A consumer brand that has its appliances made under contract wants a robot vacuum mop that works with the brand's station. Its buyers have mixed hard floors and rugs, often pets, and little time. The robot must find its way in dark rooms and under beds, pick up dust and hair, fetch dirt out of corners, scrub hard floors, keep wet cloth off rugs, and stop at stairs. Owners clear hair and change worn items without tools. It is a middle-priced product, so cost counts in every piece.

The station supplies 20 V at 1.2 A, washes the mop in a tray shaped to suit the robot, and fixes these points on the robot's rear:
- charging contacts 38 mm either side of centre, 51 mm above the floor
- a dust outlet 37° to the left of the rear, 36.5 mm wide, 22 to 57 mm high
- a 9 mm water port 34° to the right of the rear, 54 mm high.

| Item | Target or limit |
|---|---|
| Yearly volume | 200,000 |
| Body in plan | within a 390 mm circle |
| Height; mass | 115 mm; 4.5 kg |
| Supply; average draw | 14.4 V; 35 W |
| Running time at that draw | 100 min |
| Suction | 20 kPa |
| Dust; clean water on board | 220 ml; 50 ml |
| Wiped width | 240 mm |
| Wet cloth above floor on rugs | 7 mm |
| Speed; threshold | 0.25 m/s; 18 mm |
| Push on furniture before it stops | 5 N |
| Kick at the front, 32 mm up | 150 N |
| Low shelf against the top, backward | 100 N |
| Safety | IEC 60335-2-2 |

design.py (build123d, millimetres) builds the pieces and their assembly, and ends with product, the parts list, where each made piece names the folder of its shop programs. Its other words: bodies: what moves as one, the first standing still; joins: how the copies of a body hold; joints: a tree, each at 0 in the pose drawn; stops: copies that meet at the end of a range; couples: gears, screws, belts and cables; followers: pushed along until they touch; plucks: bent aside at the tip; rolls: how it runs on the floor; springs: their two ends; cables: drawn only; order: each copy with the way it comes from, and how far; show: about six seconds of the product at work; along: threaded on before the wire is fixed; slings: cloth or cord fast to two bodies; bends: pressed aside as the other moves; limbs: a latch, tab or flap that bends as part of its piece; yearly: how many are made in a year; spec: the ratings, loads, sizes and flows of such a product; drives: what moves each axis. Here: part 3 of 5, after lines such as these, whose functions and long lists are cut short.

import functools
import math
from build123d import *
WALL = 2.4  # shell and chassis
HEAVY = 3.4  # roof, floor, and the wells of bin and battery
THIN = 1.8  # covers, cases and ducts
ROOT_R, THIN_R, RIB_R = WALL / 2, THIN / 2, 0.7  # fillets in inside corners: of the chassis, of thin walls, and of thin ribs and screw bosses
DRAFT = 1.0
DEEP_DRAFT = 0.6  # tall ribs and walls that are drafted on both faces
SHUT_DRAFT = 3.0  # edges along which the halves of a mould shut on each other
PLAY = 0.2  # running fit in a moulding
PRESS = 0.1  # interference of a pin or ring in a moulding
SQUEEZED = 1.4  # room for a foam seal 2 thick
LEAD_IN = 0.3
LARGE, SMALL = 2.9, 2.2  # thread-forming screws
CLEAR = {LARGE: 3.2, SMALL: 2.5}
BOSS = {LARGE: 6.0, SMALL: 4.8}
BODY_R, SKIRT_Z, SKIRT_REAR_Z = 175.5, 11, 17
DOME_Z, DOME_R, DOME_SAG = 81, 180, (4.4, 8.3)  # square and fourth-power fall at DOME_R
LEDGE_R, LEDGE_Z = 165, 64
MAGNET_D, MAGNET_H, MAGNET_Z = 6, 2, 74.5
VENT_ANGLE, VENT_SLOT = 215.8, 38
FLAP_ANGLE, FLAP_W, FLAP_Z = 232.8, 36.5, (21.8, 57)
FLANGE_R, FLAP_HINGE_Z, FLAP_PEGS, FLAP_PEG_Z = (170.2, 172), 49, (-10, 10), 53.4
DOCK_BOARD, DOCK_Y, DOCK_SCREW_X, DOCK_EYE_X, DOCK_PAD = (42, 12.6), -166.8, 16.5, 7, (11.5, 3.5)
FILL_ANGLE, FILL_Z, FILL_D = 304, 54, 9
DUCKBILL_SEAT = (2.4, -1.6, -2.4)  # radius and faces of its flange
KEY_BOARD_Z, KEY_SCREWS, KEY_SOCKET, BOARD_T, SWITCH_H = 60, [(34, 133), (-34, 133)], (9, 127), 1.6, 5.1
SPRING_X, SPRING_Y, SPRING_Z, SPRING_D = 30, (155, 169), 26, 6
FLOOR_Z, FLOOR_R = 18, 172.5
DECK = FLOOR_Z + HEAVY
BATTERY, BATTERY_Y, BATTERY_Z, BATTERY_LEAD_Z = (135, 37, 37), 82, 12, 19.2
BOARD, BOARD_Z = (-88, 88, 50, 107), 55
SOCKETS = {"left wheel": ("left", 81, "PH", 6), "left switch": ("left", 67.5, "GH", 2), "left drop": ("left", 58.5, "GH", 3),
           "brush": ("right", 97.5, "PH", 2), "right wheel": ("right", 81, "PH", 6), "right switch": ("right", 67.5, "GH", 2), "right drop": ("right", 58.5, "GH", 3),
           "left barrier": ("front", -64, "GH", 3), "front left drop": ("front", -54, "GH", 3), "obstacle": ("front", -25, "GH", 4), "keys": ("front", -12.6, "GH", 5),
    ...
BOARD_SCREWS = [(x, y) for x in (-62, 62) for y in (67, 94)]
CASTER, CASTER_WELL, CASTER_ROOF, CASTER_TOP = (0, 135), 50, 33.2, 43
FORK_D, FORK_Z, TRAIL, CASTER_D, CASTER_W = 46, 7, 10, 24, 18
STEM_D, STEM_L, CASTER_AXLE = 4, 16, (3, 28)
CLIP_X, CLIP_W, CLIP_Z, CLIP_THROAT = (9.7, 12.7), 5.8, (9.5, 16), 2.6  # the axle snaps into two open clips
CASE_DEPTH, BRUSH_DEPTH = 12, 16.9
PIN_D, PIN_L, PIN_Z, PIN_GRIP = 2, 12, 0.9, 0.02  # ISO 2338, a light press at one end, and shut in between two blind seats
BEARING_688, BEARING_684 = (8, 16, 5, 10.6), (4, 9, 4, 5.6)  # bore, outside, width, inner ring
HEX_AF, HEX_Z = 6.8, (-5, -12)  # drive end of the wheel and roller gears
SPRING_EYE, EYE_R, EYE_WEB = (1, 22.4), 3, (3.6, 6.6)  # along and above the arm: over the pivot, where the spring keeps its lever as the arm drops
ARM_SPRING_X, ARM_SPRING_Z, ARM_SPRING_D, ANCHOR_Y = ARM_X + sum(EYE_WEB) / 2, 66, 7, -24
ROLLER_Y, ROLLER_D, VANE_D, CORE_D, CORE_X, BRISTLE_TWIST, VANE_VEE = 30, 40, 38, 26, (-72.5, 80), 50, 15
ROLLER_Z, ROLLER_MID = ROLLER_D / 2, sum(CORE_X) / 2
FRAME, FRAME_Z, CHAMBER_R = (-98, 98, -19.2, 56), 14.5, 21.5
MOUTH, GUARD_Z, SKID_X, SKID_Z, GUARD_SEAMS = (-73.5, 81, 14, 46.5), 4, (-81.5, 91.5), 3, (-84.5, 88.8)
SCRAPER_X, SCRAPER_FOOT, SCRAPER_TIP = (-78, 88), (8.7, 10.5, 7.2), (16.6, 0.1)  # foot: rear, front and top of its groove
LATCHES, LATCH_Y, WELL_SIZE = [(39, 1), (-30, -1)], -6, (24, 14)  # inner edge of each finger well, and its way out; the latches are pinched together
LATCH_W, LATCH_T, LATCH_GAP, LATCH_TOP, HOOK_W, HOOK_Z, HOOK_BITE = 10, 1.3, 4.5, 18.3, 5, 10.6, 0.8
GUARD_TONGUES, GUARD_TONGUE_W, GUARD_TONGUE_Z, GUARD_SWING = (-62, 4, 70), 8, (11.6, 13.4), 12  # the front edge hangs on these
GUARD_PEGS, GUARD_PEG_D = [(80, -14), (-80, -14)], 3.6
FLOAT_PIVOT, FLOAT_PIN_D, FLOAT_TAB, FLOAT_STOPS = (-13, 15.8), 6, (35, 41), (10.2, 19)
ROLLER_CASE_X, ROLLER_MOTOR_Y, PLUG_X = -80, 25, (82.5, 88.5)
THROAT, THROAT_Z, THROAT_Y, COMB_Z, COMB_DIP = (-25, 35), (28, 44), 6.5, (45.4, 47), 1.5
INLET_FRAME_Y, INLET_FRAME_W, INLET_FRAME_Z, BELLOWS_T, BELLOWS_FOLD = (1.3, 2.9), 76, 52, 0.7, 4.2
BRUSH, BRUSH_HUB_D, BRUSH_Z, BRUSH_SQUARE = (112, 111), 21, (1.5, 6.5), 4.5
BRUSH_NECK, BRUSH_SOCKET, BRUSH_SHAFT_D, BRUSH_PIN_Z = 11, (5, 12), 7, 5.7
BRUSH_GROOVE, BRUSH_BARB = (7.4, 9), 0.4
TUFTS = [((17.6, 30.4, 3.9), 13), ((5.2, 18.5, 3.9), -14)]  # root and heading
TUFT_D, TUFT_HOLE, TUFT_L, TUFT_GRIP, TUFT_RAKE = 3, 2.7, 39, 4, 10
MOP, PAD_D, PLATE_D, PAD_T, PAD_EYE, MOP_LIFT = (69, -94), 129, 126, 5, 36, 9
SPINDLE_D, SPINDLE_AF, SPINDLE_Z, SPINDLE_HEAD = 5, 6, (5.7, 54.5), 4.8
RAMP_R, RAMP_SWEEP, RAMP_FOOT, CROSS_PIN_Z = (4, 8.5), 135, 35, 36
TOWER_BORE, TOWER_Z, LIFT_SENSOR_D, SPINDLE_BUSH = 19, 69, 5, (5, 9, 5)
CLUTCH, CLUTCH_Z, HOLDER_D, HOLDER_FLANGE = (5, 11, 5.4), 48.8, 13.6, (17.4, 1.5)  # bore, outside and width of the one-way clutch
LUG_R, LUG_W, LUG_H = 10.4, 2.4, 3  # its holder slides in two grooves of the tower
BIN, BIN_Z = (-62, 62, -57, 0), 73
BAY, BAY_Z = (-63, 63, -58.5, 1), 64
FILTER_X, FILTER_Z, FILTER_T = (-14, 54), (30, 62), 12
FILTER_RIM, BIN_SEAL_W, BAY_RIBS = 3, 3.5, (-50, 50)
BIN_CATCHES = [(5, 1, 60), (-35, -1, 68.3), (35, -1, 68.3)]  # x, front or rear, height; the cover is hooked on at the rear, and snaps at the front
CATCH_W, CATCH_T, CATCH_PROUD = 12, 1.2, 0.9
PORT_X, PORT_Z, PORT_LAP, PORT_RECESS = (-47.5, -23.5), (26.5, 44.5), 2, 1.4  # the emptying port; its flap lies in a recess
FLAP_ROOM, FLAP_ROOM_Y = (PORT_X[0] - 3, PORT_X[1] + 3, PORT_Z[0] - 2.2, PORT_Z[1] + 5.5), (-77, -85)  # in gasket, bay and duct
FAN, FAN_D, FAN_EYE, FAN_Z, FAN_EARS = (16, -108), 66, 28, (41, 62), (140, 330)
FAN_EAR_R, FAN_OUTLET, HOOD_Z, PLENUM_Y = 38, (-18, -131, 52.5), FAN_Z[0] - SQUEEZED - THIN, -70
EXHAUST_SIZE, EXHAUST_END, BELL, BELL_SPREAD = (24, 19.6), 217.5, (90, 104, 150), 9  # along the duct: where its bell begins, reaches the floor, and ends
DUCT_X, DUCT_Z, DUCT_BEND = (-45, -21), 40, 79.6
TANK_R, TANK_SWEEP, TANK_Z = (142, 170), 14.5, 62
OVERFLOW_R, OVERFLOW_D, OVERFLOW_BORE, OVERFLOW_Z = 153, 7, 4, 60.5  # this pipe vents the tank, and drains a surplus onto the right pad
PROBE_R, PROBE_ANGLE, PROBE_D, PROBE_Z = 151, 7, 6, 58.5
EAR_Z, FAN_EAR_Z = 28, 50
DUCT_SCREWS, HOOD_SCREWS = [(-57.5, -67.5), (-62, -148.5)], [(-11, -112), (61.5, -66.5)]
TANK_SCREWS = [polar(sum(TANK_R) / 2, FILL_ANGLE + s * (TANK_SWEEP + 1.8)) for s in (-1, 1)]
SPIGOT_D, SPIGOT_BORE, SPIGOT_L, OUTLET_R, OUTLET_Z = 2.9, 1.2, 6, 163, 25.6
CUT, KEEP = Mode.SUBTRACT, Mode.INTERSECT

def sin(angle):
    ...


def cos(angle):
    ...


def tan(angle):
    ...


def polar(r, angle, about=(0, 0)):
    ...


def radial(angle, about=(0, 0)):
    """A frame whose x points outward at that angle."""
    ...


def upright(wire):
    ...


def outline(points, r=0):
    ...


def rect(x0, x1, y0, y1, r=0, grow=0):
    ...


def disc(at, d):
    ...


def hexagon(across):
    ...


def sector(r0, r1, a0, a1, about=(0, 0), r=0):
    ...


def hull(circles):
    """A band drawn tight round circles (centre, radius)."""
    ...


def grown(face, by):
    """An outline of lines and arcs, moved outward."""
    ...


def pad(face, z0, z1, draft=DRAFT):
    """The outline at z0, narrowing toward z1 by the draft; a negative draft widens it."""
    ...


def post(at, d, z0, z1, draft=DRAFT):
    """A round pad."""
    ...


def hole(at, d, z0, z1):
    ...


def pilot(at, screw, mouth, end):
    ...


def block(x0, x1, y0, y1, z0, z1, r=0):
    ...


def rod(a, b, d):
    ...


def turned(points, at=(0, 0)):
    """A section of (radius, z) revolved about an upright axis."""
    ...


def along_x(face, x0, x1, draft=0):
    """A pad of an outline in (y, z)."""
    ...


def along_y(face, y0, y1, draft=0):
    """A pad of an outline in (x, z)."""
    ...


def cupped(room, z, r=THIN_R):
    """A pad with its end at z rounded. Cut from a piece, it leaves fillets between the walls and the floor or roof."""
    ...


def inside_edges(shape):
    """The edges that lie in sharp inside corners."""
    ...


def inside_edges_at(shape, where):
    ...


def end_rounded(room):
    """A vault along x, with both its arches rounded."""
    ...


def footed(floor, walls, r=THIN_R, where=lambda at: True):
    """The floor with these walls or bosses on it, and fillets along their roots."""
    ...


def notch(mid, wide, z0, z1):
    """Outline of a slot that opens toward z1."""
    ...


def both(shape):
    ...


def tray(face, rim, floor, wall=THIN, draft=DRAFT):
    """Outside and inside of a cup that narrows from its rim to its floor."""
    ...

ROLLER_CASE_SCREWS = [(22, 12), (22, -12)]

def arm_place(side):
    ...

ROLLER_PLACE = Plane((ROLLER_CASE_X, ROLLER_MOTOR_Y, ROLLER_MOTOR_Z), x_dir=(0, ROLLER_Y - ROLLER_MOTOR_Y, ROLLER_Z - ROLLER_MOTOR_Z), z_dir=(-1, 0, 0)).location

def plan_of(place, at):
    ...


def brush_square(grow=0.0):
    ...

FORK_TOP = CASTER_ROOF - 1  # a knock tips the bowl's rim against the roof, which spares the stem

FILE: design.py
def make_caster_fork():
    r, top, z, half = FORK_D / 2, FORK_TOP, CASTER_D / 2, CASTER_W / 2 + 0.4
    pocket = (-half, half, -r - 3, -TRAIL + z + 0.8)

    def bowl(wall):
        with BuildPart() as part:
            with BuildSketch(Plane.XZ):
                with BuildLine():
                    curve = RadiusArc((6, FORK_Z + wall), (r - 0.2 - wall, FORK_Z + r - 6), wall + 6.2 - r - 0.3)
                    Polyline(curve @ 1, (r - wall, top), (0, top), (0, FORK_Z + wall), curve @ 0)
                make_face()
            revolve(axis=Axis.Z)
        return part.part

    with BuildPart() as fork:
        add(bowl(0))
        add(bowl(THIN), mode=CUT)
        add(pad(rect(*pocket, 2, THIN), FORK_Z, CASTER_D + 3).intersect(bowl(THIN / 2)).solids()[0])
        recess = rect(half - 1, CASTER_AXLE[1] / 2 + PLAY, -TRAIL - CLIP_W / 2 - 1.3, -TRAIL + CLIP_W / 2 + 1.3)
        add([*both(pad(grown(recess, 1.5), FORK_Z, CLIP_Z[1] + THIN).intersect(bowl(THIN / 2)).solids()[0]), post((0, 0), 8.4, CASTER_D + 1.5, CASTER_ROOF)])
        add([pad(rect(*pocket, 1), FORK_Z - 1, CASTER_D + 1.2), *both(pad(recess, CLIP_Z[1], FORK_Z, -DEEP_DRAFT)), hole((0, 0), STEM_D - PRESS, CASTER_TOP + 0.2 - STEM_L - 0.6, CASTER_ROOF)], mode=CUT)
        add(both(pad(rect(*CLIP_X, -TRAIL - CLIP_W / 2, -TRAIL + CLIP_W / 2), CLIP_Z[1], CLIP_Z[0], DEEP_DRAFT)))
        lead_in = outline([(s * wide / 2 - TRAIL, at) for s in (1, -1) for wide, at in ((CLIP_THROAT, z), (CLIP_THROAT, z - 1.2), (CLIP_THROAT + 1.2, CLIP_Z[0]))[::s]])
        add([cut for face in (disc((-TRAIL, z), CASTER_AXLE[0]), lead_in) for cut in both(along_x(face, CLIP_X[0] - 0.1, CLIP_X[1] + 0.1))], mode=CUT)
    return fork.part


def make_caster_wheel():
    r, w, bore = CASTER_D / 2, CASTER_W / 2 - 0.2, CASTER_AXLE[0] / 2 + 0.1
    with BuildPart() as wheel:
        with BuildSketch(Plane.XZ):
            with BuildLine():
                ThreePointArc((r - 2, -w), (r, 0), (r - 2, w))
                Polyline((r - 2, w), (r - 3.8, w), (r - 4, 1), (3.9, 1), (3.6, w), (bore + 0.1, w), (bore, 0), (bore + 0.1, -w), (3.6, -w), (3.9, -1), (r - 4, -1), (r - 3.8, -w), (r - 2, -w))
            make_face()
        revolve(axis=Axis.Z)
    return wheel.part


STEM = [(0, -STEM_L), (STEM_D / 2 - 0.4, -STEM_L), (STEM_D / 2, 0.6 - STEM_L), (STEM_D / 2, 0), (3.5, 0), (3.5, 1.1), (3.1, 1.5), (0, 1.5)]


def make_caster_stem():
    with BuildPart() as stem:
        with BuildSketch(Plane.XZ):
            Polygon(*STEM, align=None)
        revolve(axis=Axis.Z)
    return stem.part


# ================================================================ roller
def chamber(r, foot):
    """Section of the roller's chamber, in (y, z)."""
    return hull([((ROLLER_Y, ROLLER_Z), r), ((ROLLER_Y, ROLLER_Z - 60), r + 60 * sin(DRAFT))]).intersect(rect(-100, 100, foot, 100)).faces()[0]


def roller_case_screws():
    return [(p.Y, p.Z) for p in ((ROLLER_PLACE * Pos(*at)).position for at in ROLLER_CASE_SCREWS)]


def throat(y0, y1):
    return along_y(rect(THROAT[0] + 1, THROAT[1] - 1, *THROAT_Z, 3), y0, y1)


def roller_case_seat():
    """The bore for the gear case's boss, and the pilot holes of its screws."""
    x = ROLLER_CASE_X
    return [rod((x, ROLLER_Y, ROLLER_Z), (x + 3, ROLLER_Y, ROLLER_Z), BEARING_688[1] + 4.3), *(Plane.YZ.location * pilot(at, SMALL, x, x + 5.6) for at in roller_case_screws())]


def comb_back(grow=0.0):
    return rect(THROAT[0] + 3, THROAT[1] - 3, ROLLER_Y - 7.5, ROLLER_Y + 0.5, 1, grow)


def at_latch(shapes):
    """Shapes at both latches. They are drawn from a well's inner edge, with x outward."""
    return [Pos(x, LATCH_Y) * (shape if way > 0 else shape.mirror(Plane.YZ)) for x, way in LATCHES for shape in shapes]


KEEPER_U = LATCH_GAP + LATCH_T + PLAY


def keeper_windows():
    """The windows in the housing's stirrups, for the latches' hooks and for the guard's tongues."""
    top, half, y = FRAME_Z + 2, GUARD_TONGUE_W / 2 + 0.3, FRAME[3]
    hook = pad(rect(KEEPER_U - 0.5, KEEPER_U + 2, -HOOK_W / 2 - 0.7, HOOK_W / 2 + 0.7), HOOK_Z, top, -SHUT_DRAFT)
    over_sill = along_x(outline([*((y + d, GUARD_TONGUE_Z[0] + d * tan(GUARD_SWING)) for d in (1, -3)), (y - 3, top), (y + 1, top)]), *FRAME[:2])
    return at_latch([hook]) + [pad(rect(x - half, x + half, y - THIN, y), GUARD_TONGUE_Z[0] - 0.5, top, -SHUT_DRAFT).intersect(over_sill).solids()[0] for x in GUARD_TONGUES]


def make_roller_housing():
    x0, x1, top = ROLLER_CASE_X, FRAME[1], FRAME_Z + 2
    hood = (THROAT[0], THROAT[1], THROAT_Y + 2, ROLLER_Y + 2)
    with BuildPart() as housing:
        add([block(*FRAME, FRAME_Z, top, 2), block(x1 - 1, x1 + 4, *FLOAT_TAB, FRAME_Z, top)])
        add(block(FRAME[0] - 1, x0, ROLLER_Y - 21.5, ROLLER_Y + 20, FRAME_Z, top), mode=CUT)
        add([along_x(chamber(CHAMBER_R + WALL, FRAME_Z), x0, x1).intersect(pad(rect(x0 - 9, x1, -50, 90), FRAME_Z, DOME_Z)).solids()[0], pad(rect(*hood, 2, 2), top, THROAT_Z[1] + 4.5)])
        fillet(inside_edges_at(housing.part, lambda at: at.Y < ROLLER_Y - CHAMBER_R and at.Z < top + 0.1), THIN_R)
        add([along_x(hull([(at, 2.6), ((at[0] + (ROLLER_Y - at[0]) / 8, at[1] - 6), 4.2)]), x0, x0 + 7) for at in roller_case_screws()])
        add(both(rod((x1 - 3, *FLOAT_PIVOT), (x1 + 4.5, *FLOAT_PIVOT), FLOAT_PIN_D)))
        room = along_x(chamber(CHAMBER_R, FRAME_Z), x0, x1).intersect(pad(rect(x0 + 2, x1 - 2.2, -50, 90), FRAME_Z, DOME_Z, DEEP_DRAFT)).solids()[0]
        add([end_rounded(room), cupped(pad(rect(*hood, 1.5), ROLLER_Z + 2, THROAT_Z[1] + 2.5), THROAT_Z[1] + 2.5)], mode=CUT)
        # stirrups hang from the frame: two for the guard's latches, three for its tongues
        add(at_latch([pad(rect(KEEPER_U, KEEPER_U + THIN, -LATCH_W / 2 - 0.6, LATCH_W / 2 + 0.6), FRAME_Z, HOOK_Z - THIN, DEEP_DRAFT)]))
        add([pad(rect(x - GUARD_TONGUE_W / 2 - 2.5, x + GUARD_TONGUE_W / 2 + 2.5, FRAME[3] - 1.6, FRAME[3]), FRAME_Z, GUARD_TONGUE_Z[0] - 2, DEEP_DRAFT) for x in GUARD_TONGUES])
        add([throat(THROAT_Y + 3.5, THROAT_Y - 1), *roller_case_seat(), *keeper_windows()], mode=CUT)
        add(at_latch([block(-LATCH_T - 0.6, KEEPER_U, -LATCH_W / 2 - 0.6, LATCH_W / 2 + 0.6, FRAME_Z, top)]), mode=CUT)  # the latches rise through these slots
        add([pad(comb_back(0.1), COMB_Z[0], COMB_Z[1], 0), *(hole(at, GUARD_PEG_D + PLAY, FRAME_Z, top) for at in GUARD_PEGS)], mode=CUT)
    return housing.part


def guard_body(wall=0.0):
    """The guard's outside, with a ramp at each long edge, or the room within it."""
    (x0, x1, y0, y1), z = FRAME, GUARD_Z + wall
    ramps = outline([(y1 + 1, z + 5), (MOUTH[3] + 1, z), (-8, z), (y0 - 1, z + 4), (y0 - 1, ROLLER_Z), (y1 + 1, ROLLER_Z)])
    return pad(rect(x0, x1, y0, y1, 3 - wall, -wall), FRAME_Z, GUARD_Z - 1).intersect(along_x(ramps, x0 - 1, x1 + 1)).solids()[0]


def tapered(face, wide):
    """A part of a latch, from its outline in (x, z). It narrows upward, so that the mould can shut off along its sides."""
    return along_y(face, -wide, wide).intersect(pad(rect(-WELL_SIZE[0], WELL_SIZE[0], -wide / 2, wide / 2), GUARD_Z, LATCH_TOP + 1, SHUT_DRAFT)).solids()[0]


def latch():
    """A spring like an upturned U, with a hook and two finger ribs on its free leg."""
    t, gap, top, face = LATCH_T, LATCH_GAP, LATCH_TOP, LATCH_GAP + LATCH_T
    legs = outline([(-t, GUARD_Z + THIN - 0.3), (0, GUARD_Z + THIN - 0.3), (0.15, top - t), (gap - 0.15, top - t), (gap, GUARD_Z), (face, GUARD_Z), (face - 0.15, top), (0.15 - t, top)])
    spring = legs.fillet_2d(0.8, legs.vertices().filter_by_position(Axis.Y, top - t - 0.1, top + 0.1))
    hook = outline([(gap + 0.5, GUARD_Z), (face, GUARD_Z), (face + 0.07, HOOK_Z + 0.03), (KEEPER_U + HOOK_BITE, HOOK_Z + 0.03), (KEEPER_U + HOOK_BITE, HOOK_Z + 0.5), (gap + 0.5, HOOK_Z + 3.8)])
    grip = outline([(gap + 0.5, GUARD_Z), (face + 3.5, GUARD_Z), (face + 3.5, GUARD_Z + 1.5), (gap + 0.5, HOOK_Z - THIN - 0.3)])
    return [tapered(spring, LATCH_W), tapered(hook, HOOK_W), *tapered(grip, LATCH_W).cut(tapered(grip, HOOK_W)).solids()]


def tongue_recesses():
    return [pad(rect(x - GUARD_TONGUE_W / 2 - 2.8, x + GUARD_TONGUE_W / 2 + 2.8, FRAME[3] - 2, FRAME[3] + 1), FRAME_Z, GUARD_Z, -DEEP_DRAFT) for x in GUARD_TONGUES]


def make_roller_guard():
    x0, x1, y1 = ROLLER_CASE_X + 0.5, FRAME[1], FRAME[3]
    floor, rear, (long, wide) = GUARD_Z + THIN, ROLLER_Y - CHAMBER_R, WELL_SIZE
    within = lambda shapes: [solid for shape in shapes for solid in shape.intersect(guard_body(THIN / 2)).solids()]
    with BuildPart() as guard:
        add(guard_body())
        add(guard_body(THIN), mode=CUT)
        fillet(inside_edges(guard.part), THIN_R)
        add([pad(rect(x0 + 0.3, x1 - 1, rear - 1.6, rear), floor - 0.5, FRAME_Z, 0.7), pad(rect(PLUG_X[1] + 0.2, PLUG_X[1] + 1.8, MOUTH[2] + 1, MOUTH[3]), floor - 0.5, FRAME_Z - 2, 0.7)])
        fillet([e for e in inside_edges(guard.part) if abs(e.center().X - PLUG_X[1]) > 0.3], RIB_R)  # but not where the bearing plug stands
        add(along_x(outline([(rear - 1, floor - 0.5), (MOUTH[2] - 0.4, floor - 0.5), (MOUTH[2] - 0.4, floor), (rear - 1, FRAME_Z - 2)]), x0 + 0.5, SCRAPER_X[1] + 2))  # carries on the scraper's ramp
        side = pad(rect(x0, x0 + THIN, rear - 1, y1 - 1), GUARD_Z, FRAME_Z, 0.7)  # closes the chamber beside the gear case
        add(within([side]))
        add(within([footed(block(x0 - 2, x0 + 4, rear - 3, y1 + 1, GUARD_Z + 1, floor), [side], RIB_R, lambda at: at.X > x0 + THIN - 0.2 and at.Z > floor - 0.1)]))
        add(within([pad(rect(x - GUARD_TONGUE_W / 2 - 4.6, x + GUARD_TONGUE_W / 2 + 4.6, y1 - 3.6, y1), FRAME_Z, GUARD_Z, -DEEP_DRAFT) for x in GUARD_TONGUES]))
        add(within(at_latch([along_y(outline([(wide, GUARD_Z), (long + 3, GUARD_Z), (long + 3, floor), (wide, floor + 5)]), -wide / 2 - 1.5, wide / 2 + 1.5)])))  # finger scoops
        add([pad(rect(x - 1.5, x + 1.5, 12, 50, 1.2), GUARD_Z + 1.5, SKID_Z, 5) for x in SKID_X])
        add([post(at, GUARD_PEG_D + 0.25, floor + 1.2, FRAME_Z + 2) for at in GUARD_PEGS])
        mouth = rect(*MOUTH)
        cuts = [pad(mouth.fillet_2d(8, mouth.vertices().group_by(Axis.Y)[-1]), GUARD_Z, floor + 1.5, -DRAFT), along_x(disc((ROLLER_Y, ROLLER_Z), BEARING_688[1] + 5), x0 - 0.1, x0 + 3), *tongue_recesses()]
        cuts += at_latch([along_y(outline([(0, GUARD_Z), (long, GUARD_Z), (wide, floor + 3), (wide, floor + 6), (0, floor + 6)]), -wide / 2, wide / 2)])
        cuts += [block(x - 5, x + 5, -7.5, -1.5, GUARD_Z - 1, GUARD_Z + 0.4, 0.6) for x in (-65, 5, 75)] + [block(*SCRAPER_X, *SCRAPER_FOOT[:2], GUARD_Z, SCRAPER_FOOT[2])]
        cuts += [block(x - 0.5, x + 0.5, FRAME[2] + 1, y1 - 1, GUARD_Z, FRAME_Z).cut(Pos(0, 0, 0.3) * guard_body()).intersect(block(x - 1, x + 1, FRAME[2], y1, 0, GUARD_Z + 5)).solids()[0] for x in GUARD_SEAMS]
        cuts += both(along_x(notch(FLOAT_PIVOT[0], FLOAT_PIN_D + 0.4, FLOAT_PIVOT[1] - FLOAT_PIN_D / 2 - 0.2, FRAME_Z + 1), x1 - 3, x1 + 1))
        cuts.append(block(ROLLER_CASE_X - CASE_DEPTH - THIN - 0.3, ROLLER_CASE_X + 0.3, ROLLER_Y - 7.5, ROLLER_Y + 7.5, GUARD_Z, floor + 0.1, 1))  # the gear case dips into this window
        add(cuts, mode=CUT)
        add(at_latch(latch()) + [block(x - GUARD_TONGUE_W / 2, x + GUARD_TONGUE_W / 2, y1 - 2.5, y1 - 0.15, *GUARD_TONGUE_Z) for x in GUARD_TONGUES])
    return guard.part


SCRAPER = [(SCRAPER_FOOT[0], SKID_Z), (SCRAPER_FOOT[0], SCRAPER_FOOT[2]), SCRAPER_FOOT[1:], (SCRAPER_FOOT[1], GUARD_Z), (MOUTH[2], GUARD_Z),
           (SCRAPER_TIP[0], SCRAPER_TIP[1] + 0.3), (SCRAPER_TIP[0] - 0.5, SCRAPER_TIP[1]), (MOUTH[2] - 0.7, SKID_Z)]


def make_scraper():
    """A rubber blade behind the roller: it closes the mouth's rear to the floor, and turns the dirt up toward the throat."""
    with BuildPart() as scraper:
        with BuildSketch(Plane.YZ.offset(SCRAPER_X[0])):
            Polygon(*SCRAPER[::-1], align=None)
        extrude(amount=SCRAPER_X[1] - SCRAPER_X[0], dir=(1, 0, 0))
    return scraper.part


def comb_teeth():
    return [(sum(THROAT) / 2 + 4 * k, ROLLER_Y - 2 - abs(k) * 0.5) for k in range(-6, 7)]


def make_comb():
    with BuildPart() as comb:
        add(pad(comb_back(), *COMB_Z, 0))
        add([post((x, y), 2.4, COMB_Z[0], ROLLER_Z + math.sqrt((ROLLER_D / 2 - COMB_DIP) ** 2 - (ROLLER_Y - y) ** 2), 5) for x, y in comb_teeth()])
    return comb.part


def throat_ring(grow):
    return rect(THROAT[0] + 1, THROAT[1] - 1, *THROAT_Z, 3 + grow, grow)


def make_inlet_frame():
    """Closes the notch in the bay's front wall, and holds the bellows' rear end."""
    with BuildPart() as frame:
        add(along_y(notch(sum(THROAT) / 2, INLET_FRAME_W, DECK, INLET_FRAME_Z), *INLET_FRAME_Y))
        add(along_y(throat_ring(BELLOWS_T + 0.2), *INLET_FRAME_Y), mode=CUT)
    return frame.part


def make_bellows():
    """Its fold takes the housing's float. Its neck is buttoned into the inlet frame, so that the lip stays on the bin."""
    (rear, front), t, seat, tip = INLET_FRAME_Y, BELLOWS_T, THROAT_Y + 0.45, BIN[3] - 1.2
    with BuildPart() as bellows:
        add([along_y(throat_ring(1.6), seat, seat - t), along_y(throat_ring(BELLOWS_FOLD), seat - t, front), along_y(throat_ring(t + 0.2), front, rear), along_y(throat_ring(t + 0.8), rear, tip, -40)])
        add([along_y(throat_ring(0), seat, rear - 0.7), along_y(throat_ring(0), rear - 0.7, tip, -55), along_y(throat_ring(BELLOWS_FOLD - t), seat - 2 * t, front + t)], mode=CUT)
    return bellows.part


CORE_L = CORE_X[1] - CORE_X[0]
CORE_END_R = CORE_D / 2 - 0.85
CORE_BORE_R, CAP_PLUG = CORE_END_R - THIN, 7


def core_outside():
    return turned([(0, -CORE_L / 2), (CORE_END_R, -CORE_L / 2), (CORE_D / 2, 0), (CORE_END_R, CORE_L / 2), (0, CORE_L / 2)]).rotate(Axis.Z, 90)


def core_nest():
    """The core's place in the vanes' mould, crowned by a hair so that the core beds in."""
    sides = [Edge.make_bezier((0, CORE_D / 2, 0), (0, CORE_D / 2 - CORE_L / 4 * tan(DEEP_DRAFT), s * CORE_L / 4), (0, CORE_END_R, s * CORE_L / 2)) for s in (1, -1)]
    ends = Wire.make_polygon([sides[0] @ 1, (0, 0, CORE_L / 2), (0, 0, -CORE_L / 2), sides[1] @ 1], close=False)
    return Solid.revolve(Face(Wire([*sides, *ends.edges()])), 360, Axis.Z)


def make_roller_core():
    with BuildPart() as core:
        add(core_outside())
        add([post((0, 0), 2 * CORE_BORE_R, s * CORE_L / 2, 0, DEEP_DRAFT) for s in (1, -1)], mode=CUT)
    return core.part


def vee(angle, r0, r1, root, tip):
    """A V-shaped strip along the roller, whose arms trail its point."""
    arms = []
    for side in (1, -1):
        sections = []
        for k in range(5):
            turn = radial(angle + BRISTLE_TWIST * (k / 4 - 0.5)) * Pos(0, 0, side * (CORE_L / 2 - 2) * k / 4)
            sections.append(turn * Wire.make_polygon([(r0, -root / 2), (r1, -tip / 2), (r1, tip / 2), (r0, root / 2)]))
        arms.append(Solid.make_loft(sections))
    return arms


def make_roller_vanes():
    end, half = CORE_L / 2 - 2, VANE_VEE / 2
    chevron = outline([(y + s * 1.3, s * z) for s in (1, -1) for y, z in ((half, -end), (-half, 0), (half, end))])
    with BuildPart() as vanes:
        add([radial(a) * along_x(chevron, 8, ROLLER_D / 2, 3) for a in (0, 180)])
        add(hole((0, 0), VANE_D, -CORE_L, CORE_L), mode=KEEP)
        add([hole((0, 0), 2 * CORE_END_R + 2.8, s * (CORE_L / 2 - 4), s * (CORE_L / 2 - 1)) for s in (1, -1)])  # collars that link the two vanes
        add(core_nest(), mode=CUT)
    return vanes.part


def make_bristle_row():
    """Nylon tufts on a backing strip; they lean toward the middle."""
    with BuildPart() as row:
        tufts = []
        for k in range(-18, 19):
            z, a = 3.8 * k, 90 + BRISTLE_TWIST * (3.8 * abs(k) / (CORE_L / 2 - 2) - 0.5)
            tufts.append(rod((*polar(CORE_END_R - 0.6, a), z), (*polar(ROLLER_D / 2 - 0.1, a), z - math.copysign(min(abs(k), 3), k)), 2.2))
        add(vee(90, CORE_END_R - 2, CORE_D / 2 + 0.8, 3.4, 3.4) + tufts)
        add(hole((0, 0), ROLLER_D, 4.5 - CORE_L / 2, CORE_L / 2 - 4.5), mode=KEEP)
        add(core_outside(), mode=CUT)
    return row.part


def roller_cap():
    return turned([(0, 2), (14, 2), (14, 0), (CORE_BORE_R - 0.02, 0), (CORE_BORE_R - 0.02 - CAP_PLUG * tan(DEEP_DRAFT), -CAP_PLUG), (CORE_BORE_R - 1.8, -CAP_PLUG), (CORE_BORE_R - 1.95, 0), (0, 0)])


def make_drive_cap():
    with BuildPart() as cap:
        add([roller_cap(), post((0, 0), HEX_AF + 4.6, 0, -CAP_PLUG)])
        add(pad(hexagon(HEX_AF + PLAY), 2, 1.5 - CAP_PLUG, DEEP_DRAFT), mode=CUT)
    return cap.part


def make_idle_cap():
    seat = PLUG_X[0] - CORE_X[1]
    with BuildPart() as cap:
        add([roller_cap(), hole((0, 0), BEARING_684[3] - 0.2, 2, seat), hole((0, 0), BEARING_684[0] + PRESS, seat, seat + BEARING_684[2])])
    return cap.part


def make_bearing_plug():
    """Carries the idle end's bearing; it lies between the housing's roof and the guard."""
    long, (_, outside, wide, _) = PLUG_X[1] - PLUG_X[0], BEARING_684
    face = disc((0, 0), 2 * CHAMBER_R - 0.2).intersect(rect(-30, 30, GUARD_Z + THIN - ROLLER_Z + 0.05, 30)).faces()[0]
    with BuildPart() as plug:
        body, room = tray(face, 0, long, draft=DEEP_DRAFT)
        add(body)
        add(room, mode=CUT)
        add(post((0, 0), outside + 3.6, long - 1, 0))
        add([hole((0, 0), outside - PRESS, 0, wide), post((0, 0), outside + LEAD_IN, 0, LEAD_IN, 45), hole((0, 0), outside - 2, wide, wide + 0.6)], mode=CUT)
    return plug.part


# ================================================================ side brush and mops
def tuft_places():
    """Each tuft's root, with x along its hole, which is raked toward the floor."""
    return [Location(root, (0, 0, heading)) * Rot(0, TUFT_RAKE, 0) for root, heading in TUFTS]


def make_side_brush(drilled=True):
    (z0, z1), r = BRUSH_Z, BRUSH_HUB_D / 2
    with BuildPart() as brush:
        with BuildSketch(Plane.XZ):
            with BuildLine():
                ThreePointArc((0, z0 - 0.5), (r / 2, z0), (r, z0 + 2))
                Polyline((r, z0 + 2), (r - 0.2, z1), (BRUSH_NECK / 2, z1), (BRUSH_NECK / 2 - 0.2, BRUSH_SOCKET[1]), (0, BRUSH_SOCKET[1]), (0, z0 - 0.5))
            make_face()
        revolve(axis=Axis.Z)
        with BuildSketch(mode=Mode.PRIVATE) as arm:
            with BuildLine():
                ThreePointArc((-8, 3), (-4.5, 19), (10, 31))
                Polyline((10, 31), (17, 33), (18.2, 27.8), (11.5, 26))
                ThreePointArc((11.5, 26), (7.5, 24), (4.5, 21))
                Polyline((4.5, 21), (6, 16), (1, 14))
                ThreePointArc((1, 14), (0.5, 10), (2, 6))
                Line((2, 6), (-8, 3))
            make_face()
        add([pad(upright(arm.sketch.wire()), z0 + 2, z, 2) for z in (z0 + 0.4, z1)])
        add(pad(brush_square(), BRUSH_SOCKET[1], BRUSH_SOCKET[0] - 0.5, DEEP_DRAFT), mode=CUT)
        half, (low, high) = BRUSH_SQUARE / 2, BRUSH_GROOVE
        add(both(along_y(outline([(half + 0.3, low + 0.05), (half - BRUSH_BARB, low + 0.05), (half - BRUSH_BARB, low + 0.6), (half + 0.3, high + 0.1)]), -1.5, 1.5)))  # barbs
        if drilled:
            add([place * rod((-TUFT_GRIP, 0, 0), (2, 0, 0), TUFT_HOLE) for place in tuft_places()], mode=CUT)
    return brush.part


def make_tuft():
    """A bundle of nylon bristles that fans out along +x. Straight, it would end 3.4 under the floor, which bends it up."""
    z, d = TUFTS[0][0][2], 1.1
    with BuildPart() as tuft:
        add(rod((-TUFT_GRIP, 0, 0), (3, 0, 0), TUFT_D))
        for k in range(-3, 4):
            root, long = Vector(2, 0.32 * k, 0.5 * (-1) ** k), TUFT_L - abs(k) / 3
            tip = Vector(long * cos(TUFT_RAKE) + (z - d / 2) * sin(TUFT_RAKE), 1.2 * k, long * sin(TUFT_RAKE) - (z - d / 2) * cos(TUFT_RAKE))
            path = Edge.make_tangent_arc(root, (1, (tip - root).Y / (tip - root).X, 0), tip)
            sweep(Face(Wire.make_circle(d / 2, Plane(root, z_dir=path % 0))), path)
    return tuft.part


def make_spindle():
    (z0, z1), r = SPINDLE_Z, SPINDLE_D / 2
    with BuildPart() as spindle:
        add(pad(hexagon(SPINDLE_AF), z0, z0 + SPINDLE_HEAD, 0))
        add(turned([(0, z0), (r, z0), (r, z1 - 0.6), (r - 0.4, z1), (0, z1)]))
        add(rod((-r, 0, CROSS_PIN_Z), (r, 0, CROSS_PIN_Z), PIN_D), mode=CUT)
    return spindle.part


def make_clutch_holder():
    """Its lugs keep the one-way clutch from turning. The spindle runs free in the clutch while mopping, and is held when the gear reverses, so that it climbs the ramps.
    The pad spring presses through the holder's cap on the spindle's end, and the lift sensor sees the cap."""
    z, end, bore, (flange, thick) = CLUTCH_Z, SPINDLE_Z[1], (CLUTCH[1] - PRESS) / 2, HOLDER_FLANGE
    with BuildPart() as holder:
        with BuildSketch(Plane.XZ):
            Polygon((bore + LEAD_IN, z), (flange / 2, z), (flange / 2, z + thick), (HOLDER_D / 2, z + thick), (HOLDER_D / 2 - 0.2, end + 1.2), (0, end + 1.2), (0, end), (3, end), (3, z + CLUTCH[2]),
                    (bore, z + CLUTCH[2]), (bore, z + LEAD_IN), align=None)
        revolve(axis=Axis.Z)
        add(both(pad(rect(flange / 2 - 0.4, LUG_R, -LUG_W / 2, LUG_W / 2, 0.4), z, z + LUG_H)))
    return holder.part


def make_mop_plate():
    r, z, socket = PLATE_D / 2, PAD_T, SPINDLE_Z[0]
    with BuildPart() as plate:
        with BuildSketch(Plane.XZ):
            Polygon((0, z - 2.5), (PAD_EYE / 2 - 2, z - 2.5), (PAD_EYE / 2 - 1, z), (r, z), (r - 0.1, z + 2.6), (r - 1.6, z + 2.6), (r - 2.2, z + 2.3), (PAD_EYE / 2 - 2.6, z + 2.3), (PAD_EYE / 2 - 3.4, z - 0.7),
                    (5.6, z - 0.7), (5.4, socket + SPINDLE_HEAD), (0, socket + SPINDLE_HEAD), align=None)
        revolve(axis=Axis.Z)
        add([pad(hexagon(SPINDLE_AF + PLAY), socket, socket + SPINDLE_HEAD, -DEEP_DRAFT), hole((0, 0), MAGNET_D + 0.1, socket - MAGNET_H, socket)], mode=CUT)
        # water drips through these slots into the pad
        slots = [(polar(r - 8, 10 * k), polar(r - 4.5, 10 * k + 5), 1.3) for k in range(36)] + [(polar(30, 20 * k), polar(46, 20 * k + 8), 2.2) for k in range(18)]
        add([pad(hull([(a, wide), (b, wide)]), z, z + 3, 0) for a, b, wide in slots], mode=CUT)
    return plate.part


def make_mop_pad():
    r, stub = PAD_D / 2, hexagon(3.2)
    with BuildPart() as mop:
        add(turned([(0, 1.2), (PAD_EYE / 2 - 1, 1.2), (PAD_EYE / 2, 0.6), (PAD_EYE / 2 + 2, 1.6), (r, 1.6), (r, PAD_T), (PAD_EYE / 2 - 0.8, PAD_T), (PAD_EYE / 2 - 1.8, 2.4), (0, 2.4)]))
        pile = [Pos(*polar(ring, 360 * k / count)) * pad(stub, 0, 2, 0) for ring, count in ((23, 26), (29, 32), (35, 38), (41, 44), (47, 50), (53, 56), (59, 62)) for k in range(count)]
        for k in range(96):  # the fringe of chenille
            a, z = 3.75 * k, 1.4 if k % 2 else 3.6
            pile.append(Solid.extrude(Plane((*polar(r - 1, a), 3.3), z_dir=(*polar(1, a), 0)).location * hexagon(2.2), Vector(*polar(r + 3.6 - k % 3 * 0.8, a + 1), z) - Vector(*polar(r - 1, a), 3.3)))
        add(pile)
    return mop.part


# ================================================================ bin, air and water
def bin_wall(z):
    """How far the bin's outside has leaned in at that height."""
    return (BIN_Z - z) * tan(DEEP_DRAFT)


def filter_y(z):
    """The filter's rear face, which leans with the bin's wall."""
    return BIN[2] + THIN + bin_wall(z) + SQUEEZED


def port_recess(y):
    """The flap lies in this, below the wall's face, so that the gasket can't catch it."""
    face = rect(PORT_X[0] - PORT_LAP, PORT_X[1] + PORT_LAP, PORT_Z[0] - PORT_LAP + 0.5, PORT_Z[1] + 4.5, SHEET_CORNER + 0.3, 0.3)
    z = FLAP_ROOM[2]
    return along_y(face, BIN[2] + 5, y).intersect(along_x(outline([(y, z - 1), (port_y(z - 1), z - 1), (port_y(BIN_Z), BIN_Z), (y, BIN_Z)]), *BIN[:2])).solids()[0]


def port_y(z):
    return BIN[2] + bin_wall(z) + PORT_RECESS


def bin_outlets(y):
    """To the blower, and to the station."""
    return [*(along_y(face, BIN[2] + 4.2, y) for face in (rect(FILTER_X[0] + 1.5, FILTER_X[1] - 1.5, *FILTER_Z, 2), rect(*PORT_X, *PORT_Z, 2))), port_recess(y)]

def at_catch(x, way):
    """A frame on the bin's front or rear wall, whose y points outward."""
    return radial(0, (x, BIN[3])) if way > 0 else radial(180, (x, BIN[2]))


def make_bin():
    outside, inside = tray(rect(*BIN, 4), BIN_Z, DECK, draft=DEEP_DRAFT)
    ahead, rails = filter_y(DECK + THIN) + FILTER_T, []
    with BuildPart() as tub:
        add(outside)
        chamfer(tub.faces().sort_by(Axis.Z)[0].edges(), 1.3)  # leads it in past gasket and bellows
        add([at_catch(x, way) * pad(rect(-CATCH_W / 2, CATCH_W / 2, -1, CATCH_PROUD), BIN_Z, z, DEEP_DRAFT) for x, way, z in BIN_CATCHES])
        add(cupped(inside, DECK + THIN), mode=CUT)
        for x, s in ((FILTER_X[0] - 2.3, -1), (FILTER_X[1] + 2.3, 1)):  # guides of the filter
            rail = outline([(x, BIN[2] + 1.5), (x + s * 2.3, BIN[2] + 1.5), (x + s * 2.3, ahead + 2.4), (x - s * 3, ahead + 2.4), (x - s * 3, ahead + 0.1), (x, ahead + 0.1)])
            rails.append(pad(rail, DECK + 1, FILTER_Z[1], DEEP_DRAFT))
            add(rails[-1])
            fillet([e for e in inside_edges(tub.part) if abs(e.center().X - x) < 0.5 and e.length > 8], 0.5)  # as large as the filter allows
        back = port_y(PORT_Z[0]) + THIN  # behind the port's recess the wall is as thick, and a ramp leads up to its sill
        add([pad(rect(FLAP_ROOM[0] - 1.5, FILTER_X[0] - 3.5, BIN[2] + 1, back + 0.1), DECK + 1, FLAP_ROOM[3] + 1.5, DEEP_DRAFT),
             along_x(outline([(back - 1, DECK + 1), (back + 6, DECK + 1), (back + 6, DECK + THIN), (back, PORT_Z[0]), (back - 1, PORT_Z[0])]), *PORT_X)])
        fillet(inside_edges_at(tub.part, lambda at: FILTER_X[0] - 5 < at.X < FILTER_X[0] - 4 and FILTER_Z[0] < at.Z and abs(at.Z - FLAP_ROOM[3] - 1.5) > 1 and at.Z < FILTER_Z[1] - 1), 0.5)
        add(footed(block(*BIN, DECK + 1.4, DECK + THIN), rails, 0.5, lambda at: at.Z > DECK + 1.5).intersect(outside).solids())
        add([throat(BIN[3] - 3, BIN[3] + 1), *bin_outlets(BIN[2] - 1)], mode=CUT)
    return tub.part


BIN_COVER_Z = BIN_Z + SQUEEZED


def stirrup_window(x, way, z):
    return at_catch(x, way) * pad(rect(-CATCH_W / 2 - PLAY, CATCH_W / 2 + PLAY, 0.2, 3), z - 0.05, BIN_COVER_Z + THIN, -SHUT_DRAFT)


def make_bin_cover():
    top, ahead = BIN_COVER_Z + THIN, filter_y(BIN_Z - 4.5) + FILTER_T
    pockets = [rect(x - 11, x + 11, -36, -12, 6) for x in (-16, 16)]  # for two fingers
    with BuildPart() as cover:
        add(block(*BIN, BIN_COVER_Z, top, 4))
        add(pad(rect(*BIN, 2.6, -BIN_SEAL_W - RIB_R), BIN_COVER_Z, BIN_Z - 3, DEEP_DRAFT))
        add(pad(rect(*BIN, 1.2, -BIN_SEAL_W - RIB_R - 1.4), BIN_Z - 3, BIN_COVER_Z, DRAFT), mode=CUT)
        stay = outline([(ahead - 0.05, BIN_COVER_Z), (ahead + 0.03, BIN_Z - 4.5), (ahead + 1.1, BIN_Z - 6.5), (ahead + 1.8, BIN_Z - 6.5), (ahead + 1.9, BIN_COVER_Z)])
        add(along_x(stay, FILTER_X[0] + 10, FILTER_X[1] - 10))  # presses the filter's top onto its gasket
        add([cupped(pad(grown(pocket, THIN), BIN_COVER_Z, BIN_COVER_Z - 10, 3), BIN_COVER_Z - 10, THIN_R + THIN) for pocket in pockets])
        fillet(inside_edges(cover.part), RIB_R)
        add([cupped(pad(pocket, top, top - 10, 3), top - 10) for pocket in pockets], mode=CUT)
        for x, way, z in BIN_CATCHES:  # stirrups, which reach under the bin's catches
            inner, outer, half = 0.15, 0.15 + CATCH_T, CATCH_W / 2 + 3.4
            side = outline([(-1, top), (outer, top), (outer, BIN_COVER_Z), (outer - 0.15, z - 2), (inner + 0.7, z - 2), (inner + 0.1, z - 0.7), (inner, BIN_COVER_Z), (-1, BIN_COVER_Z)])
            add(at_catch(x, way) * along_x(side, -half, half))
            add(stirrup_window(x, way, z), mode=CUT)
    return cover.part


INLET_FLAP, PORT_FLAP, FOAM_T = (THROAT[1] - THROAT[0] + 2, THROAT_Z[1] - THROAT_Z[0] + 7, 0.5), (PORT_X[1] - PORT_X[0] + 2 * PORT_LAP, PORT_Z[1] - PORT_Z[0] + PORT_LAP + 4, 1), 3
MUFFLER, BATTERY_PAD, SHEET_CORNER = (VENT_SLOT + 3, 37, 4), (BATTERY[0] - 15, BATTERY[1] - 9, 2), 1.5


def cut_sheet(wide, high, thick, windows=(), corner=SHEET_CORNER):
    with BuildPart() as sheet:
        with BuildSketch():
            RectangleRounded(wide, high, corner)
            for window in windows:
                add(window, mode=CUT)
        extrude(amount=thick)
    return sheet.part


def make_inlet_flap():
    return cut_sheet(*INLET_FLAP)


def make_port_flap():
    return cut_sheet(*PORT_FLAP)


GASKET = (FLAP_ROOM[0] - 5, FILTER_X[1] + 5, DECK + ROOT_R, BAY_Z + 2)
GASKET_MID, GASKET_SIZE = (sum(GASKET[:2]) / 2, sum(GASKET[2:]) / 2), (GASKET[1] - GASKET[0], GASKET[3] - GASKET[2], FOAM_T)
GASKET_WINDOWS = [(xs[0] - GASKET_MID[0], xs[1] - GASKET_MID[0], zs[0] - GASKET_MID[1], zs[1] - GASKET_MID[1]) for xs, zs in ((FILTER_X, FILTER_Z), (FLAP_ROOM[:2], FLAP_ROOM[2:]))]


def make_bin_gasket():
    return cut_sheet(*GASKET_SIZE, [rect(*w, SHEET_CORNER) for w in GASKET_WINDOWS])


# foam frames: size, width of the rim, corner radius
FILTER_BOX = (FILTER_X[0] - 1.8, FILTER_X[1] + 1.8, DECK + THIN, BIN_Z - 3.1)
FILTER_GASKET = ((FILTER_BOX[1] - FILTER_BOX[0], FILTER_BOX[3] - FILTER_BOX[2], 2), FILTER_RIM, SHEET_CORNER)
COVER_GASKET = ((BIN[1] - BIN[0], BIN[3] - BIN[2], 2), BIN_SEAL_W, 2.3)
BLOWER_GASKET = ((FAN_EYE + 8, FAN_EYE + 8, 2), 4, 12)


def frame_window(size, rim):
    return rim - size[0] / 2, size[0] / 2 - rim, rim - size[1] / 2, size[1] / 2 - rim


def foam_frame(size, rim, corner):
    return cut_sheet(*size, [rect(*frame_window(size, rim), corner)], corner)


def make_filter_gasket():
    return foam_frame(*FILTER_GASKET)


def make_cover_gasket():
    return foam_frame(*COVER_GASKET)


def make_blower_gasket():
    return foam_frame(*BLOWER_GASKET)


def make_muffler():
    return cut_sheet(*MUFFLER)


def make_battery_pad():
    return cut_sheet(*BATTERY_PAD)


def ear_plan(at, toward):
    return hull([(at, 3.6), (toward, 3.6)])


def ear(at, toward, z):
    return pad(ear_plan(at, toward), z, z + 2, 0)


HOOD_EARS = [(at, (FAN[0], at[1])) for at in HOOD_SCREWS]
DUCT_EARS = list(zip(DUCT_SCREWS, ((FLAP_ROOM[0], DUCT_SCREWS[0][1]), (DUCT_SCREWS[1][0] - 2, DUCT_SCREWS[1][1] + 11))))


def fan_arms():
    """Outlines of the two arms of the hood that carry the blower."""
    return [hull([(polar(FAN_EAR_R, a, FAN), 3.4), (polar(15, a, FAN), 7)]) for a in FAN_EARS]


def hood_plan(grow):
    """The low part of the suction hood, which leads under the blower's eye."""
    y = BAY[2] - HEAVY - 3.2
    return hull([((FAN[0] - 14, y - 6), 10 + grow), ((FAN[0] + 18, y - 6), 10 + grow), (FAN, 20 + grow)])


def plenum(grow):
    return rect(FILTER_X[0] - 0.8 - grow, FILTER_X[1] + 0.8 + grow, PLENUM_Y - grow, BAY[2] + 4, 2 + grow)


def bay_clearance():
    """All that lies ahead of the bay's rear wall, against which the ducts end."""
    wall = BAY[2] - HEAVY - 0.1
    return along_x(outline([(wall - RIB_R, DECK), (wall, DECK + RIB_R), (wall + (BAY_Z - DECK) * tan(DEEP_DRAFT), BAY_Z), (BAY[3], BAY_Z), (BAY[3], DECK)]), BAY[0], BAY[1] + 7)


def hood_rooms():
    """The plenum behind the filter, and the low passage under the blower."""
    return [cupped(pad(plenum(0), DECK, BAY_Z, DEEP_DRAFT), BAY_Z), cupped(pad(hood_plan(0), DECK, HOOD_Z), HOOD_Z)]


def make_suction_hood():
    posts = [polar(FAN_EAR_R, a, FAN) for a in FAN_EARS]
    with BuildPart() as hood:
        add([pad(plenum(THIN), DECK, BAY_Z + THIN, DEEP_DRAFT), pad(hood_plan(THIN), DECK, HOOD_Z + THIN)])
        fillet(inside_edges(hood.part), THIN_R)
        add([ear(*ends, EAR_Z) for ends in HOOD_EARS])
        add([pad(arm, HOOD_Z, HOOD_Z + THIN, 0) for arm in fan_arms()] + [post(at, BOSS[LARGE] + 0.4, HOOD_Z, FAN_EAR_Z) for at in posts])
        add([*hood_rooms(), hole(FAN, FAN_EYE, HOOD_Z, FAN_Z[0])], mode=CUT)
        add([bay_clearance(), block(-60, 70, BAY[2] - 0.4, 0, BAY_Z, BAY_Z + 3)], mode=CUT)
        add([hole(at, CLEAR[LARGE], EAR_Z, EAR_Z + 2) for at in HOOD_SCREWS] + [pilot(at, LARGE, FAN_EAR_Z, HOOD_Z + 1.2) for at in posts], mode=CUT)
    return hood.part


def duct_plan(half):
    """From the bin's emptying port, round the left mop drive, to the outlet."""
    centre, r = (-MOP[0], MOP[1]), MOP[0] + sum(DUCT_X) / 2
    edges, ends = [], []
    for k in (r - half, r + half):
        start, bend = (centre[0] + k, BAY[2] - HEAVY + 5), polar(k, -DUCT_BEND, centre)
        end = polar(80, -DUCT_BEND - 90, bend)
        edges += [Edge.make_line(start, polar(k, 0, centre)), Edge.make_three_point_arc(polar(k, 0, centre), polar(k, -DUCT_BEND / 2, centre), bend), Edge.make_line(bend, end)]
        ends.append((start, end))
    return upright(Wire(edges + [Edge.make_line(a, b) for a, b in zip(*ends)]))


def duct_rooms(wall=0.0):
    """The duct's passage and the chamber in which the bin's flap swings, or their outsides."""
    (x0, x1, _, top), (y0, y1), mouth = FLAP_ROOM, FLAP_ROOM_Y, BAY[2] - HEAVY + 5
    chamber = outline([(x0 - 0.6, mouth), (x0 - 0.6, y0), (DUCT_X[0] + 1, y1), (DUCT_X[1] - 1, y1), (x1 + 0.6, y0), (x1 + 0.6, mouth)])
    chamber = chamber.fillet_2d(3, chamber.vertices().filter_by_position(Axis.Y, y1, y0))
    rooms = [(duct_plan((DUCT_X[1] - DUCT_X[0]) / 2 + wall), DUCT_Z + wall, DRAFT if wall else SHUT_DRAFT), (grown(chamber, wall), top + wall, DRAFT)]
    return [cupped(pad(plan, DECK, z, draft), z, THIN_R + wall) for plan, z, draft in rooms]


def make_dust_duct():
    top = FLAP_Z[1] + 2
    with BuildPart() as duct:
        add(duct_rooms(THIN))
        add(post((0, 0), 2 * FLANGE_R[1] - 1, DECK, top), mode=KEEP)
        add(pad(sector(FLANGE_R[0] - 0.35, FLANGE_R[1], FLAP_ANGLE - 6.8, FLAP_ANGLE + 7.5), DECK, top, DEEP_DRAFT))  # the flap's seat
        add([ear(*ends, EAR_Z) for ends in DUCT_EARS])
        add([*duct_rooms(), bay_clearance()], mode=CUT)
        add(block(FLAP_ROOM[0] - 0.3, FLAP_ROOM[1] + 0.3, BAY[2] - HEAVY - 1, BAY[2] - 0.4, FLAP_ROOM[3], FLAP_ROOM[3] + THIN))  # this tongue roofs the notch in the bay's wall
        add([hole(at, CLEAR[LARGE], EAR_Z, EAR_Z + 2) for at in DUCT_SCREWS], mode=CUT)
        add([radial(FLAP_ANGLE) * along_x(notch(y, 2.9, FLAP_PEG_Z - 1.45, top + 1), LEDGE_R, DOME_R) for y in FLAP_PEGS], mode=CUT)
    return duct.part


EXHAUST_TO = polar(FLOOR_R, EXHAUST_END)
EXHAUST_PLACE = Plane(FAN_OUTLET, x_dir=(0, 0, 1), z_dir=(EXHAUST_TO[0] - FAN_OUTLET[0], EXHAUST_TO[1] - FAN_OUTLET[1], 0)).location


def exhaust_section(grow):
    return rect(-EXHAUST_SIZE[1] / 2, EXHAUST_SIZE[1] / 2, -EXHAUST_SIZE[0] / 2, EXHAUST_SIZE[0] / 2, 5 + grow, grow)


def exhaust_body(wall=0.0):
    (wide, high), sections = EXHAUST_SIZE, []
    for along, low, spread in ((0, high / 2, 0), (BELL[0], high / 2, 0), (BELL[1], FAN_OUTLET[2] - DECK - BELL[2] * tan(DEEP_DRAFT), 0), (BELL[2], FAN_OUTLET[2] - DECK - BELL[2] * tan(DEEP_DRAFT), BELL_SPREAD)):
        at = along + wall / 2 if along else 0
        sections.append(Pos(0, 0, at) * rect(-low, high / 2, -wide / 2, wide / 2 + spread, 5 - wall, at * tan(DEEP_DRAFT) - wall).outer_wire())
    return Solid.make_loft(sections, ruled=True)


def within_shell():
    return EXHAUST_PLACE.inverse() * post((0, 0), 2 * (BODY_R - WALL + 0.15), SKIRT_Z, DOME_Z)


def make_exhaust_duct():
    with BuildPart() as duct:
        add(exhaust_body())
        add(exhaust_body(THIN), mode=CUT)
        add(within_shell(), mode=KEEP)  # its rim presses on the shell's wall
    return duct.part


TANK_PLACE = radial(FILL_ANGLE - 270)
TANK_EAR, TANK_END = plan_of(TANK_PLACE.inverse(), TANK_SCREWS[1]), radial(270 + TANK_SWEEP) * Pos(sum(TANK_R) / 2, 0)
TANK_OUTLET = Location((*polar(OUTLET_R, 270 + TANK_SWEEP), OUTLET_Z), (0, 90, 0))


def tank_plan(grow=0.0):
    sweep = TANK_SWEEP + math.degrees(grow / (sum(TANK_R) / 2))
    return sector(TANK_R[0] - grow, TANK_R[1] + grow, 270 - sweep, 270 + sweep, r=5 + grow)


def fill_hole():
    return rod((0, -LEDGE_R, FILL_Z), (0, -2 * DOME_R, FILL_Z), FILL_D - 2)


def over_tank_ear():
    return TANK_END * pad(rect(-3.8, 3.8, -0.8, 10), EAR_Z, TANK_Z, -SHUT_DRAFT)


def make_tank():
    with BuildPart() as tank:
        add([pad(tank_plan(), TANK_Z, DECK, DEEP_DRAFT), TANK_OUTLET * post((0, 0), SPIGOT_D + 0.1, -1.2, SPIGOT_L, DEEP_DRAFT)])
        add(both(ear(TANK_EAR, plan_of(TANK_END, (0, -5)), EAR_Z)))
        add(both(over_tank_ear().intersect(TANK_END * pad(rect(-10, 10, -10, 0.8), EAR_Z, TANK_Z, DEEP_DRAFT)).solids()[0]))  # pilasters, past which the core draws
        add([pad(tank_plan(-THIN), TANK_Z, DECK + THIN, DEEP_DRAFT), TANK_OUTLET * hole((0, 0), SPIGOT_BORE, -4, SPIGOT_L), fill_hole(), *both(hole(TANK_EAR, CLEAR[LARGE], EAR_Z, EAR_Z + 2))], mode=CUT)
        add([post((0, -OVERFLOW_R), OVERFLOW_D, DECK, z, DEEP_DRAFT) for z in (OVERFLOW_Z, FLOOR_Z - 0.5)])
        add(post((0, -OVERFLOW_R), OVERFLOW_BORE, FLOOR_Z - 0.5, OVERFLOW_Z, DEEP_DRAFT), mode=CUT)
    return tank.part


def make_tank_lid():
    top, probe = TANK_Z + THIN, polar(PROBE_R, 270 + PROBE_ANGLE)
    with BuildPart() as lid:
        add([pad(tank_plan(), TANK_Z, top, 0), pad(tank_plan(-THIN - 0.1), TANK_Z, TANK_Z - 2)])
        add(pad(tank_plan(-THIN - 1.4), TANK_Z - 2, TANK_Z), mode=CUT)
        add(post(probe, PROBE_D + 3, TANK_Z, PROBE_Z))
        add(hole(probe, PROBE_D - PRESS, PROBE_Z, top), mode=CUT)
    return lid.part


def make_fill_valve():
    """A grommet, in whose mouth the station's nozzle seals. A duckbill in its groove keeps the water in."""
    r, wall, (seat, outer, inner) = FILL_D / 2, THIN + 0.2, DUCKBILL_SEAT
    with BuildPart() as valve:
        with BuildSketch(Plane.XZ):
            Polygon((1.8, -wall - 1.8), (r - 1.6, -wall - 1.8), (r - 0.2, -wall - 0.3), (r - 0.2, -wall), (r - 0.7, -wall), (r - 0.7, 0), (r + 0.5, 0), (r + 0.5, 1.5), (2.6, 1.5), (1.8, 0),
                    (1.8, outer), (seat, outer), (seat, inner), (1.8, inner), align=None)
        revolve(axis=Axis.Z)
    return valve.part


# ================================================================ boards and springs
def main_board_plan():
    return rect(*BOARD, 3)


def socket_mouth(name):
    """Where a socket opens on the main board's edge, and the heading that it faces."""
    edge, along = SOCKETS[name][:2]
    return {"right": ((BOARD[1], along), 0), "front": ((along, BOARD[3]), 90), "left": ((BOARD[0], along), 180), "rear": ((along, BOARD[2]), 270)}[edge]


KEY_BOARD = [(38.5, 127), (38.5, 143), (20, 148.8), (-20, 148.8), (-38.5, 143), (-38.5, 127)]


def make_main_board():
    with BuildPart() as board:
        extrude(main_board_plan(), BOARD_T)
        add([hole(at, CLEAR[SMALL], 0, BOARD_T) for at in BOARD_SCREWS], mode=CUT)
    return board.part


def make_key_board():
    with BuildPart() as board:
        extrude(outline(KEY_BOARD), BOARD_T)
        add([hole(at, CLEAR[SMALL], 0, BOARD_T) for at in KEY_SCREWS], mode=CUT)
    return board.part


def dock_board_plan():
    return rect(-DOCK_BOARD[0] / 2, DOCK_BOARD[0] / 2, -DOCK_BOARD[1] / 2, DOCK_BOARD[1] / 2, 1)


def make_dock_board():
    with BuildPart() as board:
        extrude(dock_board_plan(), BOARD_T)
        add([hole((s * DOCK_SCREW_X, 0), CLEAR[SMALL], 0, BOARD_T) for s in (1, -1)], mode=CUT)
    return board.part


# 21.5 N at ride height; with the arm's own weight the tyre presses with 8.6 N there, 7.3 N at 12 of drop and 5.8 N at 25
ARM_SPRING = dict(wire=0.8, outer=ARM_SPRING_D, active_coils=32, free_length=37, fitted_length=round(plan_of(arm_place(1), (SPRING_EYE[0], -SPRING_EYE[1]))[1] - EYE_R - 0.2 - ANCHOR_Y, 1), ends="hooks")
BUMPER_SPRING = dict(wire=0.4, outer=SPRING_D, active_coils=7, free_length=20, fitted_length=SPRING_Y[1] - SPRING_Y[0], ends="closed")
PAD_SEAT_Z = CLUTCH_Z + HOLDER_FLANGE[1]
PAD_SPRING = dict(wire=0.8, outer=16, active_coils=4.5, free_length=30, fitted_length=round(TOWER_Z - THIN - PAD_SEAT_Z, 1), ends="closed")  # with their own weight, each pad presses with 4 N


def tube(outside, inside, z0, z1):
    with BuildPart() as part:
        with BuildSketch(Plane.XY.offset(z0)):
            Circle(outside / 2)
            Circle(inside / 2, mode=CUT)
        extrude(amount=z1 - z0)
    return part.part


def coil(spring):
    return tube(spring["outer"], spring["outer"] - 2 * spring["wire"], 0, spring["fitted_length"])


def make_arm_spring():
    return coil(ARM_SPRING)


def make_bumper_spring():
    return coil(BUMPER_SPRING)


def make_pad_spring():
    return coil(PAD_SPRING)


# ================================================================ bought parts
def pan_screw(d, long, head, high, point):
    with BuildPart() as screw:
        add(turned([(0, -long), (d / 2 * (0.2 if point > d / 2 else 0.77), -long), (d / 2, point - long), (d / 2, 0), (head / 2, 0), (head / 2, 0.5 * high), (0.32 * head, high), (0, high)]))
        add([radial(a) * block(-0.25 * head, 0.25 * head, -0.1 * d, 0.1 * d, 0.45 * high, high) for a in (0, 90)], mode=CUT)
    return screw.part


def dowel(d, long):
    return turned([(0, 0), (0.4 * d, 0), (d / 2, 0.1 * d), (d / 2, long - 0.1 * d), (0.4 * d, long), (0, long)])


SPRING_PIN_D = 2  # nominal diameter: that of the drilled hole
SPRING_PIN_L = 16  # length
SPRING_PIN_WALL = 0.4  # wall thickness
SPRING_PIN_CHAMFER = 0.45  # length of the tapered ends
SPRING_PIN_SLOT = 0.24  # slot width, fitted


def make_spring_pin_pin():
    with BuildPart() as pin:
        with Locations((0, 0, -SPRING_PIN_L / 2)):
            Cylinder(SPRING_PIN_D / 2, SPRING_PIN_L)
            chamfer(pin.edges().filter_by(GeomType.CIRCLE), SPRING_PIN_CHAMFER, 0.5 * SPRING_PIN_WALL)
            Cylinder(SPRING_PIN_D / 2 - SPRING_PIN_WALL, SPRING_PIN_L, mode=Mode.SUBTRACT)
        with Locations((0, -SPRING_PIN_D / 2, -SPRING_PIN_L / 2)):
            Box(SPRING_PIN_SLOT, SPRING_PIN_D, SPRING_PIN_L, mode=Mode.SUBTRACT)
    return pin.part


def bearing_rings(size):
    bore, outside, wide, land = size
    return tube(land, bore, 0, wide), tube(outside, land + 0.1, 0, wide)
